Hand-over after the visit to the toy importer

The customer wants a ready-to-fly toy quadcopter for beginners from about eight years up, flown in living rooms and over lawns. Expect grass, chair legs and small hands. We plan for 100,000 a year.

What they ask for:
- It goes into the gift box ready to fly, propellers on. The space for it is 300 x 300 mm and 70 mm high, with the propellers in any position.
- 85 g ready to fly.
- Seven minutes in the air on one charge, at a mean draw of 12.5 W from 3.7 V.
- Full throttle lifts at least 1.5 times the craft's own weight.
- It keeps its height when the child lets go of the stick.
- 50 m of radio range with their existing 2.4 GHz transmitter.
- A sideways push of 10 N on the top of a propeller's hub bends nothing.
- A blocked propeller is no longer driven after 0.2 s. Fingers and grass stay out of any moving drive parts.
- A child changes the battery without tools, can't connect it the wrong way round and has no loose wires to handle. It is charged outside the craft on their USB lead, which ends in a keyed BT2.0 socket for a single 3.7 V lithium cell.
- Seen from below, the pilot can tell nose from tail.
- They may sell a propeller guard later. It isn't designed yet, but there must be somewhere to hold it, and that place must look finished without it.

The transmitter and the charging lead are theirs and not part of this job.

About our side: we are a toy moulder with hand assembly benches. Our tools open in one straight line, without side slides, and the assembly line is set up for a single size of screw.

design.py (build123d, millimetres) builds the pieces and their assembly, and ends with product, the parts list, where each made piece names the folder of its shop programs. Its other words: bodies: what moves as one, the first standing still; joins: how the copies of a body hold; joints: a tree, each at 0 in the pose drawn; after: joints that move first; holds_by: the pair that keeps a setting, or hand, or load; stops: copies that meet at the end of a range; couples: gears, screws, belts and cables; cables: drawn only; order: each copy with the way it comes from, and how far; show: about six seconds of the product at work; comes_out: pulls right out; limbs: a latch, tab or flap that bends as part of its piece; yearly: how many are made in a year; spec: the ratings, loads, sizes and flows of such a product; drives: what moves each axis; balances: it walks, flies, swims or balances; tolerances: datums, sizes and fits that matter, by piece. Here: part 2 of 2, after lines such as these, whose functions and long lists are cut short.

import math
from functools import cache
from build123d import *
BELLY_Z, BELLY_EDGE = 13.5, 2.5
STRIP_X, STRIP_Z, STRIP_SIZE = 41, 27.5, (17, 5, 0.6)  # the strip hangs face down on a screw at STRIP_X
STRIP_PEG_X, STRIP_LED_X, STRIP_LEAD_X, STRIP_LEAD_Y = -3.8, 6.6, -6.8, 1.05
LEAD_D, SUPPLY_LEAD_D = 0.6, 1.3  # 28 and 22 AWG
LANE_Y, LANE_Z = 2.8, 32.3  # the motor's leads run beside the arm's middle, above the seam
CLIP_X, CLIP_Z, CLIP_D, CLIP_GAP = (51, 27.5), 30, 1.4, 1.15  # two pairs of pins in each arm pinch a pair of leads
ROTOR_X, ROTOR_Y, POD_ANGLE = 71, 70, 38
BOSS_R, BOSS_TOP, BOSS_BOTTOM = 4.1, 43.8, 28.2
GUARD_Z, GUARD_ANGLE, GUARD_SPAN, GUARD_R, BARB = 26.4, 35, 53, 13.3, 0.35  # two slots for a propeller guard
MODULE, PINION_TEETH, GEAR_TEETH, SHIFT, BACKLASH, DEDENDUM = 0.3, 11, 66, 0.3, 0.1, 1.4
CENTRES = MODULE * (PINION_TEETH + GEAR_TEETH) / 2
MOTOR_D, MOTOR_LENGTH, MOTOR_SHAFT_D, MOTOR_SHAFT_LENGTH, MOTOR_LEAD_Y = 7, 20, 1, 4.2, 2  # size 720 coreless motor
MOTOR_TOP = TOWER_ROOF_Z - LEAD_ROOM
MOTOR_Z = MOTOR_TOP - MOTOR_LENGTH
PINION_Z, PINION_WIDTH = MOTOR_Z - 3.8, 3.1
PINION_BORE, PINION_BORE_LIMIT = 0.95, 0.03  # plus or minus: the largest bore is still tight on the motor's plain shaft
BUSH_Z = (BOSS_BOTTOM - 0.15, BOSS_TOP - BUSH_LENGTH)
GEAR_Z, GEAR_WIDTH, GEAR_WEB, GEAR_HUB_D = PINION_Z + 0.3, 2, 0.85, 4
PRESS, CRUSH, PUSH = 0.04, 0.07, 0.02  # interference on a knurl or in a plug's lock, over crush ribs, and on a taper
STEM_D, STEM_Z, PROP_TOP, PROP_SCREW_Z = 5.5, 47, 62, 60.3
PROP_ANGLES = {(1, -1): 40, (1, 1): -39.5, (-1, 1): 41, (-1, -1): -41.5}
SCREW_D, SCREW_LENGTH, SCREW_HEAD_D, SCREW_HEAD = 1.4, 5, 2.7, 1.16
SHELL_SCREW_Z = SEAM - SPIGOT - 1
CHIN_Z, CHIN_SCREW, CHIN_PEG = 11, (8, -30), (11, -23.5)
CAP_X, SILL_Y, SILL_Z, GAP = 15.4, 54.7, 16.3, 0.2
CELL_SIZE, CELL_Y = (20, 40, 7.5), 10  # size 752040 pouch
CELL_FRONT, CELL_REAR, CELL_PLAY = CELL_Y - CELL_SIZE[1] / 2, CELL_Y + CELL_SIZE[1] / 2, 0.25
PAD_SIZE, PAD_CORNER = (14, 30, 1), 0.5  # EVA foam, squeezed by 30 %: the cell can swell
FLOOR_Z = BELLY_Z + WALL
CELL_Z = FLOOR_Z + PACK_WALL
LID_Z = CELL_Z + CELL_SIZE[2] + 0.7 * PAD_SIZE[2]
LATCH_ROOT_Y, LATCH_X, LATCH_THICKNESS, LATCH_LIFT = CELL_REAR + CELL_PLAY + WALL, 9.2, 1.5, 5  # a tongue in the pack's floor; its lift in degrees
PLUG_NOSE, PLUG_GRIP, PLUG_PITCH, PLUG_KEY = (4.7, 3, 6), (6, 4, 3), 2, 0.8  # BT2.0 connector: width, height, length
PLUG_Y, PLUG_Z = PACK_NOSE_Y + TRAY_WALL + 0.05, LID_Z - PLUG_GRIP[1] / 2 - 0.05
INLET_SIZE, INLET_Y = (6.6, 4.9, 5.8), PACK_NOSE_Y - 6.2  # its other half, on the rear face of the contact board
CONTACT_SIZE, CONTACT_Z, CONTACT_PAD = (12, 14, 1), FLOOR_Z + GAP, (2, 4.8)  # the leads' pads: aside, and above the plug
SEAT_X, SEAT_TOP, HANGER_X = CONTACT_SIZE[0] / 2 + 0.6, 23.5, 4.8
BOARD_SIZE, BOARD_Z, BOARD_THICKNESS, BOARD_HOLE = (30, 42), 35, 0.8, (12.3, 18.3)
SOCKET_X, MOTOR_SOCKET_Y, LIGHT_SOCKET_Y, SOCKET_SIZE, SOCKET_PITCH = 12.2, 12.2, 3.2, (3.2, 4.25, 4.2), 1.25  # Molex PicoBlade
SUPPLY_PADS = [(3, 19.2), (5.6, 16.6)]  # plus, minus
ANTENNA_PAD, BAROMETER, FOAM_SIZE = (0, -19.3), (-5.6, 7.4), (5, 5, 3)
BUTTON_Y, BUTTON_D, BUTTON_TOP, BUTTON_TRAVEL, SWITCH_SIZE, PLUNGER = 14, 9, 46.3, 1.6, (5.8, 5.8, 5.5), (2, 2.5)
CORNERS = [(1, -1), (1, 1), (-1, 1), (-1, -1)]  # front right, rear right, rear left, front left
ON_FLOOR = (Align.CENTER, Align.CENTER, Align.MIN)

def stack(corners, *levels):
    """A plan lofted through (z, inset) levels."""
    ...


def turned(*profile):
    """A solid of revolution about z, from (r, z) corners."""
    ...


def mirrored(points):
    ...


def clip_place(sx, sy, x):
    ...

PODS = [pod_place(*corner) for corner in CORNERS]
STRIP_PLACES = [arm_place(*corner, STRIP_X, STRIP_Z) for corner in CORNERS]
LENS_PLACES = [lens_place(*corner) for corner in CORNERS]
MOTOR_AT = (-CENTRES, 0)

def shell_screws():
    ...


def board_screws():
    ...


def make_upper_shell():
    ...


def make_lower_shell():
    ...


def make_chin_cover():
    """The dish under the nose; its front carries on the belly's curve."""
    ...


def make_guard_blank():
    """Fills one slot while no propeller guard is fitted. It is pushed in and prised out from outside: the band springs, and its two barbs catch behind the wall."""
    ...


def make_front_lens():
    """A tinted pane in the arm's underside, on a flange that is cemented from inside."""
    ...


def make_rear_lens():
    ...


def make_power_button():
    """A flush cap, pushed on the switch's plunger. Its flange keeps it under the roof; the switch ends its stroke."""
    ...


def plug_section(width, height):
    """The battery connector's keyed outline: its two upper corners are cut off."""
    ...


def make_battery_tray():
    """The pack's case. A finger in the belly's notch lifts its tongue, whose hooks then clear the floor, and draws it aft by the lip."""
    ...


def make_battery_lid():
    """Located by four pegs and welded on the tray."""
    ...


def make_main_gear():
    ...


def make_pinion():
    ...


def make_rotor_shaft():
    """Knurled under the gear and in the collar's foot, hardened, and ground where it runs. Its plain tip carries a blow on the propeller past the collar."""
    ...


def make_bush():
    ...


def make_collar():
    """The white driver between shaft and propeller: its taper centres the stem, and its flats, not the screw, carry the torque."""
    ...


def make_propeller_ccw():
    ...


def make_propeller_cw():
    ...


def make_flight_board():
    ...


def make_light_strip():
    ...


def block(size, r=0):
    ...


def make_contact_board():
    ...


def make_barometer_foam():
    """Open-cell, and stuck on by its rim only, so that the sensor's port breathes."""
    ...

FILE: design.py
def make_battery_pad():
    return block(PAD_SIZE, PAD_CORNER)


# ---------------------------------------------------------------- bought parts
def make_screw():
    r, head = SCREW_D / 2, SCREW_HEAD_D / 2
    with BuildPart() as screw:
        add(turned((0, -SCREW_LENGTH), (0.15, -SCREW_LENGTH), (r, 1.12 - SCREW_LENGTH), (r, 0), (head, 0), (head, 0.67), (0.95, SCREW_HEAD), (0, SCREW_HEAD)))
        with Locations((0, 0, SCREW_HEAD)):
            Box(1.5, 0.35, 1.2, mode=Mode.SUBTRACT)
            Box(0.35, 1.5, 1.2, mode=Mode.SUBTRACT)
    return screw.part


def make_motor_can():
    """Its front face lies on z = 0."""
    r, bore = MOTOR_D / 2, MOTOR_SHAFT_D / 2 + 0.02
    with BuildPart() as can:
        add(turned((bore, 0), (r - 0.3, 0), (r, 0.3), (r, MOTOR_LENGTH - 0.2), (r - 0.2, MOTOR_LENGTH), (0, MOTOR_LENGTH), (0, MOTOR_LENGTH - 2), (bore, MOTOR_LENGTH - 2)))
    return can.part


def make_motor_rotor():
    r = MOTOR_SHAFT_D / 2
    return turned((0, -MOTOR_SHAFT_LENGTH), (r - 0.15, -MOTOR_SHAFT_LENGTH), (r, 0.15 - MOTOR_SHAFT_LENGTH), (r, MOTOR_LENGTH - 2.05), (0, MOTOR_LENGTH - 2.05))


def make_battery():
    with BuildPart() as cell:
        Box(*CELL_SIZE, align=ON_FLOOR)
        fillet(cell.edges().filter_by(Axis.Y), 1.5)
        chamfer(cell.faces().sort_by(Axis.Y)[0].edges(), 1.2)
    return cell.part


def make_socket():
    """Upright two-pin header, keyed by a slot in its wall."""
    w, length, height = SOCKET_SIZE
    with BuildPart() as socket:
        Box(w, length, height, align=ON_FLOOR)
        with Locations((0, 0, 1)):
            Box(w - 0.9, length - 0.9, height, align=ON_FLOOR, mode=Mode.SUBTRACT)
        with Locations((w / 2, 0, 2)):
            Box(1.2, 1.2, height, align=ON_FLOOR, mode=Mode.SUBTRACT)
    return socket.part


def make_plug():
    w, length, height = SOCKET_SIZE
    with BuildPart() as plug:
        with Locations((0, 0, 1)):
            Box(w - 0.9 + PRESS, length - 0.9, height - 1, align=ON_FLOOR)
        with Locations((w / 2 - 0.3, 0, 2)):
            Box(0.6, 1.1, height - 2, align=ON_FLOOR)
        with Locations((0, 0, height)):
            Box(w, length, 0.8, align=ON_FLOOR)
    return plug.part


def make_battery_socket():
    """It stands on its board at z = 0; the mouth has a lead-in."""
    depth, mouth = INLET_SIZE[2], plug_section(*PLUG_NOSE[:2])
    with BuildPart() as socket:
        Box(*INLET_SIZE, align=ON_FLOOR)
        add(stack(mouth, (1, -0.1), (depth - 1, -0.1), (depth, -0.6)), mode=Mode.SUBTRACT)
    return socket.part


def make_battery_plug():
    """Its grip stands on z = 0, and its nose, with the sunk contacts, points to -z."""
    length = PLUG_NOSE[2]
    with BuildPart() as plug:
        Box(*PLUG_GRIP, align=ON_FLOOR)
        add(stack(plug_section(*PLUG_NOSE[:2]), (-length, 0.3), (0.5 - length, 0), (0, 0)))
    return plug.part


def make_switch_body():
    with BuildPart() as body:
        Box(*SWITCH_SIZE, align=ON_FLOOR)
        with Locations((0, 0, 1)):
            Box(PLUNGER[0] + 0.1, PLUNGER[1] + 0.1, SWITCH_SIZE[2], align=ON_FLOOR, mode=Mode.SUBTRACT)
    return body.part


def make_switch_plunger():
    foot = 1 + BUTTON_TRAVEL
    with BuildPart() as plunger:
        with Locations((0, 0, foot)):
            Box(*PLUNGER, BUTTON_TOP - 1.15 - BOARD_Z - foot, align=ON_FLOOR)
    return plunger.part


# ---------------------------------------------------------------- places
UPSIDE_DOWN = Rot(0, 180, 0)
FACING_AFT = Location(Plane((0, 0, 0), x_dir=(-1, 0, 0), z_dir=(0, 1, 0)))
BOARD_FACE = BOARD_Z - BOARD_THICKNESS
LAMPS = [place * Rot(180, 0, 0) for place in STRIP_PLACES]
PROPS = [Location((sx * ROTOR_X, sy * ROTOR_Y, 0), (0, 0, PROP_ANGLES[sx, sy])) for sx, sy in CORNERS]
MOTORS = [place * Pos(*MOTOR_AT, MOTOR_Z) for place in PODS]
BLANKS = [place * Rot(0, 0, side * GUARD_ANGLE) for place in PODS for side in (1, -1)]
SOCKETS = [Pos(sx * SOCKET_X, sy * y, BOARD_FACE) * Rot(0, 0, 90 + 90 * sx) * UPSIDE_DOWN for y in (MOTOR_SOCKET_Y, LIGHT_SOCKET_Y) for sx, sy in CORNERS]

if __name__ == "__main__":
    screw, gear, pinion, shaft, bush, collar = make_screw(), make_main_gear(), make_pinion(), make_rotor_shaft(), make_bush(), make_collar()
    can, rotor, socket, plug = make_motor_can(), make_motor_rotor(), make_socket(), make_plug()
    assembly = Compound(children=[
        Location() * make_upper_shell(),  # Upper shell-1
        Location() * make_lower_shell(),  # Lower shell-1
        Location() * make_chin_cover(),  # Chin cover-1
        Pos(0, BUTTON_Y) * make_power_button(),  # Power button-1
        *[place * make_front_lens() for place in LENS_PLACES[0::3]],  # Front lens
        *[place * make_rear_lens() for place in LENS_PLACES[1:3]],  # Rear lens
        *[place * make_guard_blank() for place in BLANKS],  # Guard blank
        *[place * make_propeller_cw() for place in PROPS[0::2]],  # Propeller CW
        *[place * make_propeller_ccw() for place in PROPS[1::2]],  # Propeller CCW
        *[place * collar for place in PROPS],  # Collar
        *[place * Pos(0, 0, GEAR_Z) * shaft for place in PODS],  # Rotor shaft
        *[place * Pos(0, 0, GEAR_Z) * Rot(0, 0, 180 / GEAR_TEETH) * gear for place in PODS],  # Main gear
        *[place * Pos(*MOTOR_AT, PINION_Z) * pinion for place in PODS],  # Pinion
        *[place * Pos(0, 0, z) * bush for z in BUSH_Z for place in PODS],  # Bush
        *[place * can for place in MOTORS],  # Motor can
        *[place * rotor for place in MOTORS],  # Motor rotor
        Pos(0, 0, BOARD_Z) * UPSIDE_DOWN * make_flight_board(),  # Flight board-1
        Pos(*BAROMETER, BOARD_FACE) * UPSIDE_DOWN * make_barometer_foam(),  # Barometer foam-1
        Pos(0, BUTTON_Y, BOARD_Z) * make_switch_body(),  # Switch body-1
        Pos(0, BUTTON_Y, BOARD_Z) * make_switch_plunger(),  # Switch plunger-1
        *[place * socket for place in SOCKETS],  # Socket
        *[place * plug for place in SOCKETS],  # Plug
        *[place * make_light_strip() for place in LAMPS],  # Light strip
        Pos(0, INLET_Y - CONTACT_SIZE[2], CONTACT_Z + CONTACT_SIZE[1] / 2) * FACING_AFT * make_contact_board(),  # Contact board-1
        Pos(0, INLET_Y, PLUG_Z) * FACING_AFT * make_battery_socket(),  # Battery socket-1
        Location() * make_battery_tray(),  # Battery tray-1
        Location() * make_battery_lid(),  # Battery lid-1
        Pos(0, CELL_Y, CELL_Z) * make_battery(),  # Battery-1
        Pos(0, CELL_Y, LID_Z) * UPSIDE_DOWN * make_battery_pad(),  # Battery pad-1
        Pos(0, PLUG_Y, PLUG_Z) * FACING_AFT * make_battery_plug(),  # Battery plug-1
        *[place * Pos(0, 0, PROP_SCREW_Z) * screw for place in PROPS],  # Propeller screw
        *[Pos(*at, SHELL_SCREW_Z) * UPSIDE_DOWN * screw for at in shell_screws()],  # Shell screw
        *[Pos(*at, BOARD_FACE) * UPSIDE_DOWN * screw for at in board_screws()],  # Board screw
        *[place * Pos(0, 0, STRIP_SIZE[2]) * screw for place in LAMPS],  # Strip screw
        *[Pos(*at, CHIN_Z) * UPSIDE_DOWN * screw for at in mirrored([CHIN_SCREW])],  # Chin screw
    ])


# ---------------------------------------------------------------- wiring
UP, DOWN, AFT, FORE = (0, 0, 1), (0, 0, -1), (0, 1, 0), (0, -1, 0)
LOOP_Z = BOARD_FACE - SOCKET_SIZE[2] - 3.3  # the leads turn up into their plugs from here, 2 mm above the pack


def spot(place, x, y, z):
    return tuple((place * Pos(x, y, z)).position)


def heading(place, x, y, z):
    return tuple(Vector(spot(place, x, y, z)) - place.position)


def cable(d, colour, points, body="frame"):
    return {"d": d, "finish": f"{colour} plastic", "through": [[body, [round(v, 2) for v in at], [round(v, 3) for v in Vector(way).normalized()]] for at, way in points]}


def clipped(sx, sy, x, pole, z):
    """A lead's point in the clip at x, on its way inward."""
    clip = clip_place(sx, sy, x)
    return spot(clip, 0, pole * LEAD_D / 2, z), heading(clip, -1, 0, 0)


def plugged(k, pole, sign, x, y):
    """A lead's last points: along the body at x from y, and up into plug k at the pin of this sign."""
    (sx, sy), middle = CORNERS[k % 4], SOCKETS[k].position
    side, pin_at = -pole * sy * LEAD_D / 2, spot(SOCKETS[k], 0, sign * SOCKET_PITCH / 2, SOCKET_SIZE[2] + 0.8)
    return [((sx * x + side, sy * y, LOOP_Z + 1), (-0.25 * sx, -sy, -0.15)), ((middle.X + side, middle.Y + sy * 3, LOOP_Z), (0, -sy, 0)), (pin_at, UP)]


def motor_lead(k, pole):
    """From the motor's cap in a half circle to the duct, down that, and along the arm through both clips."""
    (sx, sy), pod = CORNERS[k], PODS[k]
    start, x, y = (-CENTRES, pole * MOTOR_LEAD_Y), -CENTRES - MOTOR_D / 2 - 0.45, pole * LEAD_D / 2
    r = math.dist(start, (x, y)) / 2
    points = [(spot(pod, *start, MOTOR_TOP), UP), (spot(pod, (start[0] + x) / 2, (start[1] + y) / 2, MOTOR_TOP + r), heading(pod, x - start[0], y - start[1], 0)), (spot(pod, x, y, MOTOR_TOP), DOWN),
              (spot(pod, x, y, LANE_Z + 2), DOWN), (spot(pod, x - 2, y, LANE_Z), heading(pod, -1, 0, 0)), *[clipped(sx, sy, at, pole, LANE_Z) for at in CLIP_X]]
    return cable(LEAD_D, [("red", "blue"), ("white", "black")][k % 2][pole < 0], points + plugged(k, pole, pole, SOCKET_X + 1, MOTOR_SOCKET_Y + 10))


def light_lead(k, pole):
    """From the back of the strip through the inner clip, under the motor's pair."""
    (sx, sy), z = CORNERS[k], LANE_Z - 2 * LEAD_D
    points = [(spot(STRIP_PLACES[k], STRIP_LEAD_X, pole * STRIP_LEAD_Y, 0), UP), clipped(sx, sy, CLIP_X[1], pole, z)]
    points += [((sx * (SOCKET_X + 2.8) - pole * sy * LEAD_D / 2, sy * (MOTOR_SOCKET_Y + 10), LOOP_Z + 1), (-0.15 * sx, -sy, -0.1))]
    return cable(LEAD_D, ("red", "black")[pole > 0], points + plugged(4 + k, pole, -pole, SOCKET_X + 2, LIGHT_SOCKET_Y + 8))


def supply_leads(k):
    """From the contact board up and aft over the flight board, to its pads; and, in the pack, from the plug to the cell."""
    colour, (x, y), side, lane = ("red", "black")[k], SUPPLY_PADS[k], 2 * k - 1, HANGER_X + 1.6 + 1.5 * k
    start, z = (side * CONTACT_PAD[0], INLET_Y - CONTACT_SIZE[2], PLUG_Z + CONTACT_PAD[1]), BOARD_Z + 4.2
    r, pin_x = (z - start[2]) / 2, side * PLUG_PITCH / 2
    return [
        cable(SUPPLY_LEAD_D, colour, [(start, FORE), (((start[0] + lane) / 2, start[1] - r, z - r), (lane - start[0], 0, 2 * r)), ((lane, start[1], z), AFT), ((lane, 0, z), AFT),
                                      ((x + 1, y - 4.2, z), (-0.2, 1, 0)), ((x, y, BOARD_Z), DOWN)]),
        cable(SUPPLY_LEAD_D, colour, [((pin_x, PLUG_Y + PLUG_GRIP[2], PLUG_Z), AFT), ((pin_x, CELL_FRONT, PLUG_Z - 0.4), AFT)], "battery"),
    ]


# ---------------------------------------------------------------- product
def copies(name, count=4, first=1):
    return [f"{name}-{k}" for k in range(first, first + count)]


def made(name, material, finish, **more):
    return {name: {"folder": name.lower().replace(" ", "_"), "material": material, "finish": finish, **more}}


def put(names, way, travel=30):
    return {"put": names, "from": list(way), "travel": travel}


def spin(*turns):
    return {f"{name} rotor": 360 * n for name, n in zip(NAMES, turns)}


NAMES = ["front right", "rear right", "rear left", "front left"]
PROP_COPIES = ["Propeller CW-1", "Propeller CCW-1", "Propeller CW-2", "Propeller CCW-2"]
LENS_COPIES = copies("Front lens", 2) + copies("Rear lens", 2)
FOUR = list(enumerate(NAMES, 1))
RATIO = GEAR_TEETH / PINION_TEETH
# Two motors have red and blue leads and two black and white, for the two senses; they are listed as one piece
MOTOR = "coreless brushed DC motor 720, 7 x 20 mm, 3.7 V, 0.7 ohm, 0.55 mN m steady, 0.85 mN m and 1.45 A at 42000 rpm, with 28 AWG leads"
SWITCH = "self-locking push switch 5.8 x 5.8 mm, two-pole, six pins, with return spring, 30 V 0.1 A"
SCREW = {"bought": f"TAPPING {SCREW_D}x{SCREW_LENGTH}", "finish": "blackened steel"}
BLACK, WHITE = "#0c0c10 plastic", "white plastic"

product = {
    "name": "Toy quadcopter",
    "yearly": 100000,
    "pieces": {
        **made("Upper shell", "ABS", BLACK), **made("Lower shell", "ABS", BLACK), **made("Chin cover", "ABS", BLACK),
        **made("Battery tray", "ABS", BLACK), **made("Battery lid", "ABS", BLACK), **made("Power button", "ABS", BLACK), **made("Guard blank", "ABS", BLACK),
        **made("Front lens", "SAN", "clear green plastic"), **made("Rear lens", "SAN", "clear red plastic", folder="front_lens"),
        **made("Propeller CW", "PP", "#15151c plastic"), **made("Propeller CCW", "PP", "#15151c plastic"),
        **made("Collar", "acetal (POM)", WHITE), **made("Main gear", "PA6", WHITE), **made("Pinion", "acetal (POM)", WHITE),
        **made("Rotor shaft", "bolt steel 23MnB4", "nickel"), **made("Bush", "sintered bronze", "bronze"),
        **made("Flight board", "FR4", "green plastic"), **made("Contact board", "FR4", "green plastic"), **made("Light strip", "FR4", WHITE),
        **made("Barometer foam", "foam", "dark grey foam"), **made("Battery pad", "foam", "black foam"),
        "Motor can": {"bought": MOTOR, "material": "steel", "finish": "nickel", "grams": 3.2},
        "Motor rotor": {"bought": MOTOR, "material": "steel", "finish": "steel", "grams": 0.1},
        "Battery": {"bought": "lithium polymer pouch cell 752040, 3.7 V 400 mAh 20 C, with protection board, thermistor and leads", "finish": "aluminium", "grams": 11},
        "Battery plug": {"bought": "BT2.0 keyed two-pin battery plug, 2.0 mm pitch, 9 A, 15 A for 10 s", "material": "PA6", "finish": WHITE, "grams": 0.1},
        "Battery socket": {"bought": "BT2.0 keyed two-pin battery socket, solid 1 mm pins at 2.0 mm pitch, 9 A, 15 A for 10 s", "material": "PA6", "finish": WHITE, "grams": 0.2},
        "Socket": {"bought": "Molex PicoBlade 53047-0210 two-pin header, 1.25 mm pitch, 2 A on 28 AWG", "material": "PA6", "finish": WHITE, "grams": 0.06},
        "Plug": {"bought": "Molex PicoBlade 51021-0200 two-pin plug, 1.25 mm pitch, 2 A on 28 AWG", "material": "PA6", "finish": WHITE, "grams": 0.04},
        "Switch body": {"bought": SWITCH, "material": "PA6", "finish": "black plastic", "grams": 0.25},
        "Switch plunger": {"bought": SWITCH, "material": "acetal (POM)", "finish": WHITE, "grams": 0.05},
        "Propeller screw": {**SCREW, "finish": "nickel"}, "Shell screw": SCREW, "Board screw": SCREW, "Strip screw": SCREW, "Chin screw": SCREW,
    },
    "bodies": {
        "frame": ["Upper shell-1", "Lower shell-1"],
        **{f"{name} rotor": [f"Rotor shaft-{k}", f"Main gear-{k}", f"Collar-{k}", PROP_COPIES[k - 1], f"Propeller screw-{k}"] for k, name in FOUR},
        **{f"{name} motor": [f"Motor rotor-{k}", f"Pinion-{k}"] for k, name in FOUR},
        "button": ["Switch plunger-1", "Power button-1"],
        "battery": ["Battery tray-1", "Battery lid-1", "Battery-1", "Battery pad-1", "Battery plug-1"],
    },
    "joins": [
        # Gear and collar sit on knurls, the pinion on its whole bore; bushes, motors and button on crush ribs, which line a third of their bores at most
        *[[f"{a}-{k}", f"{b}-{k}", "press"] for k, _ in FOUR for a, b in [("Main gear", "Rotor shaft"), ("Collar", "Rotor shaft"), ("Pinion", "Motor rotor")]],
        *[[copy, "Upper shell-1", "press"] for copy in copies("Bush", 8) + copies("Motor can")],
        *[[copy, "Lower shell-1", "glue"] for copy in LENS_COPIES],
        *[[copy, "Lower shell-1", "snap"] for copy in copies("Guard blank", 8)],
        *[[copy, "Flight board-1", "solder"] for copy in [*copies("Socket", 8), "Switch body-1"]],
        *[[plug, socket, "press"] for plug, socket in zip(copies("Plug", 8), copies("Socket", 8))],
        ["Power button-1", "Switch plunger-1", "press"],
        ["Barometer foam-1", "Flight board-1", "glue"],
        ["Battery socket-1", "Contact board-1", "solder"],
        ["Battery pad-1", "Battery lid-1", "glue"],
        ["Battery lid-1", "Battery tray-1", "weld"],  # ultrasonic; the ridge that melts is left off
    ],
    "tolerances": {"Pinion": {"features": [{"at": [0, 0, PINION_WIDTH / 2], "size": [-PINION_BORE_LIMIT, PINION_BORE_LIMIT]}]}},
    "joints": [
        # Each rotor turns one way only, the positive one about its axis
        *[{"name": f"{name} rotor", "type": "hinge", "on": "frame", "moves": f"{name} rotor", "at": spot(PODS[k - 1], 0, 0, BOSS_TOP), "axis": (UP, DOWN)[k % 2]} for k, name in FOUR],
        *[{"name": f"{name} motor", "type": "hinge", "on": "frame", "moves": f"{name} motor", "at": spot(MOTORS[k - 1], 0, 0, 0), "axis": (UP, DOWN)[k % 2]} for k, name in FOUR],
        {"name": "button", "type": "slide", "on": "frame", "moves": "button", "at": [0, BUTTON_Y, BUTTON_TOP], "axis": DOWN, "range": [0, BUTTON_TRAVEL], "holds_by": ["Switch body-1", "Switch plunger-1"]},
        # The pack comes out for charging, and unplugs itself as it goes
        {"name": "battery", "type": "slide", "on": "frame", "moves": "battery", "at": [0, CELL_Y, FLOOR_Z], "axis": AFT, "range": [0, 90], "comes_out": True, "after": {"latch": LATCH_LIFT}, "holds_by": ["Battery tray-1", "Lower shell-1"]},
    ],
    # 3 N lift the hooks clear, and 6 N bring the tongue to its stop; on the way in their ramps lift them
    "limbs": [{"name": "latch", "of": "Battery tray-1", "box": [[-LATCH_X - 0.3, LATCH_ROOT_Y + 0.3, BELLY_Z - 0.5], [LATCH_X + 0.3, SILL_Y - 0.3, FLOOR_Z + 2]],
               "at": [0, LATCH_ROOT_Y + 0.3, FLOOR_Z + LATCH_THICKNESS / 2], "axis": [1, 0, 0], "range": [0, LATCH_LIFT]}],
    "stops": [{"joint": "button", "at": BUTTON_TRAVEL, "between": ["Switch plunger-1", "Switch body-1"]}, {"joint": "battery", "at": 0, "between": ["Battery tray-1", "Lower shell-1"]}],
    "couples": [{"follows": f"{name} motor", "drive": f"{name} rotor", "ratio": -RATIO, "between": [f"Pinion-{k}", f"Main gear-{k}"]} for k, name in FOUR],
    # 0.55 mN m steady and 0.85 mN m at full throttle from the motor, times 6, less a tenth in the mesh; 7000 rpm.
    # Hover takes about 2.6 mN m at 5300 rpm, 88 % of the rating; full throttle, 4.6 mN m at 7000 rpm, lifts 1.75 times the weight.
    "drives": [{"joint": f"{name} rotor", "by": [f"Motor can-{k}", f"Motor rotor-{k}"], "rated": 0.00295, "peak": 0.0046, "speed": 42000, "brake": False} for k, name in FOUR],
    "balances": True,
    # VBAT, 3.7 V from the cell, 2.6 A in hover, 3.4 A mean at most and 5.9 A at full throttle: the pack's plug, the contact board and two 22 AWG leads to J9.
    # Motors, 1.45 A each at full throttle from VBAT: low-side switches Q1 to Q4 with diodes D1 to D4, sockets J1 to J4, a 28 AWG pair in each arm.
    # A blocked motor would draw 3.9 A with the cell's and leads' resistance. U1 reads the current at shunt R13, ramps each start under 2 A a motor,
    # and opens all four switches within 0.1 s when it is 0.5 A over what the duties call for. The cell's own protection is the second line.
    # Lights, 12 mA each from VBAT: switch Q5, sockets J5 to J8, a second pair in each arm.
    # 3.0 V, 40 mA, from VBAT through the power switch SW1 and regulator U5: controller U1, motion sensor U2, barometer U3, radio U4 with its wire antenna.
    # SW1 carries only those 40 mA. With it off, pull-down resistors hold all four motor switches open. There are no brakes or encoders.
    "cables": [
        *[lead(k, pole) for lead in (motor_lead, light_lead) for k in range(4) for pole in (1, -1)],
        *supply_leads(0), *supply_leads(1),
        # The antenna: a quarter wave at 2.4 GHz, with a free end, away from the supply leads
        cable(LEAD_D, "white", [((*ANTENNA_PAD, BOARD_Z), UP), ((-3, ANTENNA_PAD[1], BOARD_Z + 3), (-1, 0, 0)), ((-13, ANTENNA_PAD[1] - 9, BOARD_Z + 3), (-0.3, -1, 0)), ((-14.5, ANTENNA_PAD[1] - 20, BOARD_Z + 2), FORE)]),
    ],
    "order": [
        put(["Upper shell-1"], UP),
        put(copies("Bush", 4, 5), UP), put(copies("Bush"), DOWN),
        put(copies("Light strip"), DOWN), put(copies("Strip screw"), DOWN),
        # Each motor goes in with its leads in the duct; they are then pressed into the arm's clips, and so lie above the seam
        *[step for k, name in FOUR for step in (
            {"group": f"{name} motor", "steps": [{"put": [f"Motor can-{k}", f"Motor rotor-{k}"]}, put([f"Pinion-{k}"], DOWN, 10)]}, put([f"@{name} motor"], DOWN),
            {"group": f"{name} shaft", "steps": [{"put": [f"Rotor shaft-{k}"]}, put([f"Main gear-{k}"], UP)]}, put([f"@{name} shaft"], DOWN))],
        put(copies("Collar"), UP),  # to change a motor the shaft is driven out with its gear; shaft, gear and collar are one spare set
        {"group": "board", "steps": [{"put": ["Flight board-1"]}, put(copies("Socket", 8), DOWN, 10), put(["Switch body-1", "Switch plunger-1"], UP, 10), put(["Power button-1"], UP, 10), put(["Barometer foam-1"], DOWN, 10)]},
        {"group": "contacts", "steps": [{"put": ["Contact board-1"]}, put(["Battery socket-1"], AFT, 10)]},  # its leads are soldered to the flight board, and it comes with that
        put(["@board"], DOWN), put(copies("Board screw"), DOWN), put(["@contacts"], DOWN), put(copies("Plug", 8), DOWN),
        {"group": "tub", "steps": [{"put": ["Lower shell-1"]}, put(LENS_COPIES, UP)]},
        put(["@tub"], DOWN, 40), put(copies("Shell screw", 12), DOWN, 40),
        *[put([copy], heading(place, 1, 0, 0), 10) for copy, place in zip(copies("Guard blank", 8), BLANKS)],
        put(["Chin cover-1"], DOWN), put(copies("Chin screw", 2), DOWN),
        put(PROP_COPIES, UP), put(copies("Propeller screw"), UP),  # the flats drive; the screw is locked by the thread that it forms
        {"group": "lid", "steps": [{"put": ["Battery lid-1"]}, put(["Battery pad-1"], DOWN, 10)]},
        {"group": "pack", "steps": [{"put": ["Battery tray-1"]}, put(["Battery-1", "Battery plug-1"], UP), put(["@lid"], UP)]},
        put(["@pack"], AFT, 90),
    ],
    "show": [
        {"move": {"button": BUTTON_TRAVEL}, "seconds": 0.4}, {"move": {"button": BUTTON_TRAVEL - 0.5}, "seconds": 0.2}, {"light": True, "seconds": 0.3},
        {"move": spin(1, 1, 1, 1), "seconds": 1, "steady": True},
        {"move": spin(6, 6, 6, 6), "seconds": 2, "steady": True},
        {"move": spin(8, 10, 10, 8), "seconds": 1.2, "steady": True},
        {"move": spin(12, 12, 14, 10), "seconds": 1.2, "steady": True},
    ],
    "spec": {"grams": 85, "size": [None, None, 60], "volts": 3.7, "watts": 12.5, "run_hours": 0.117},
}
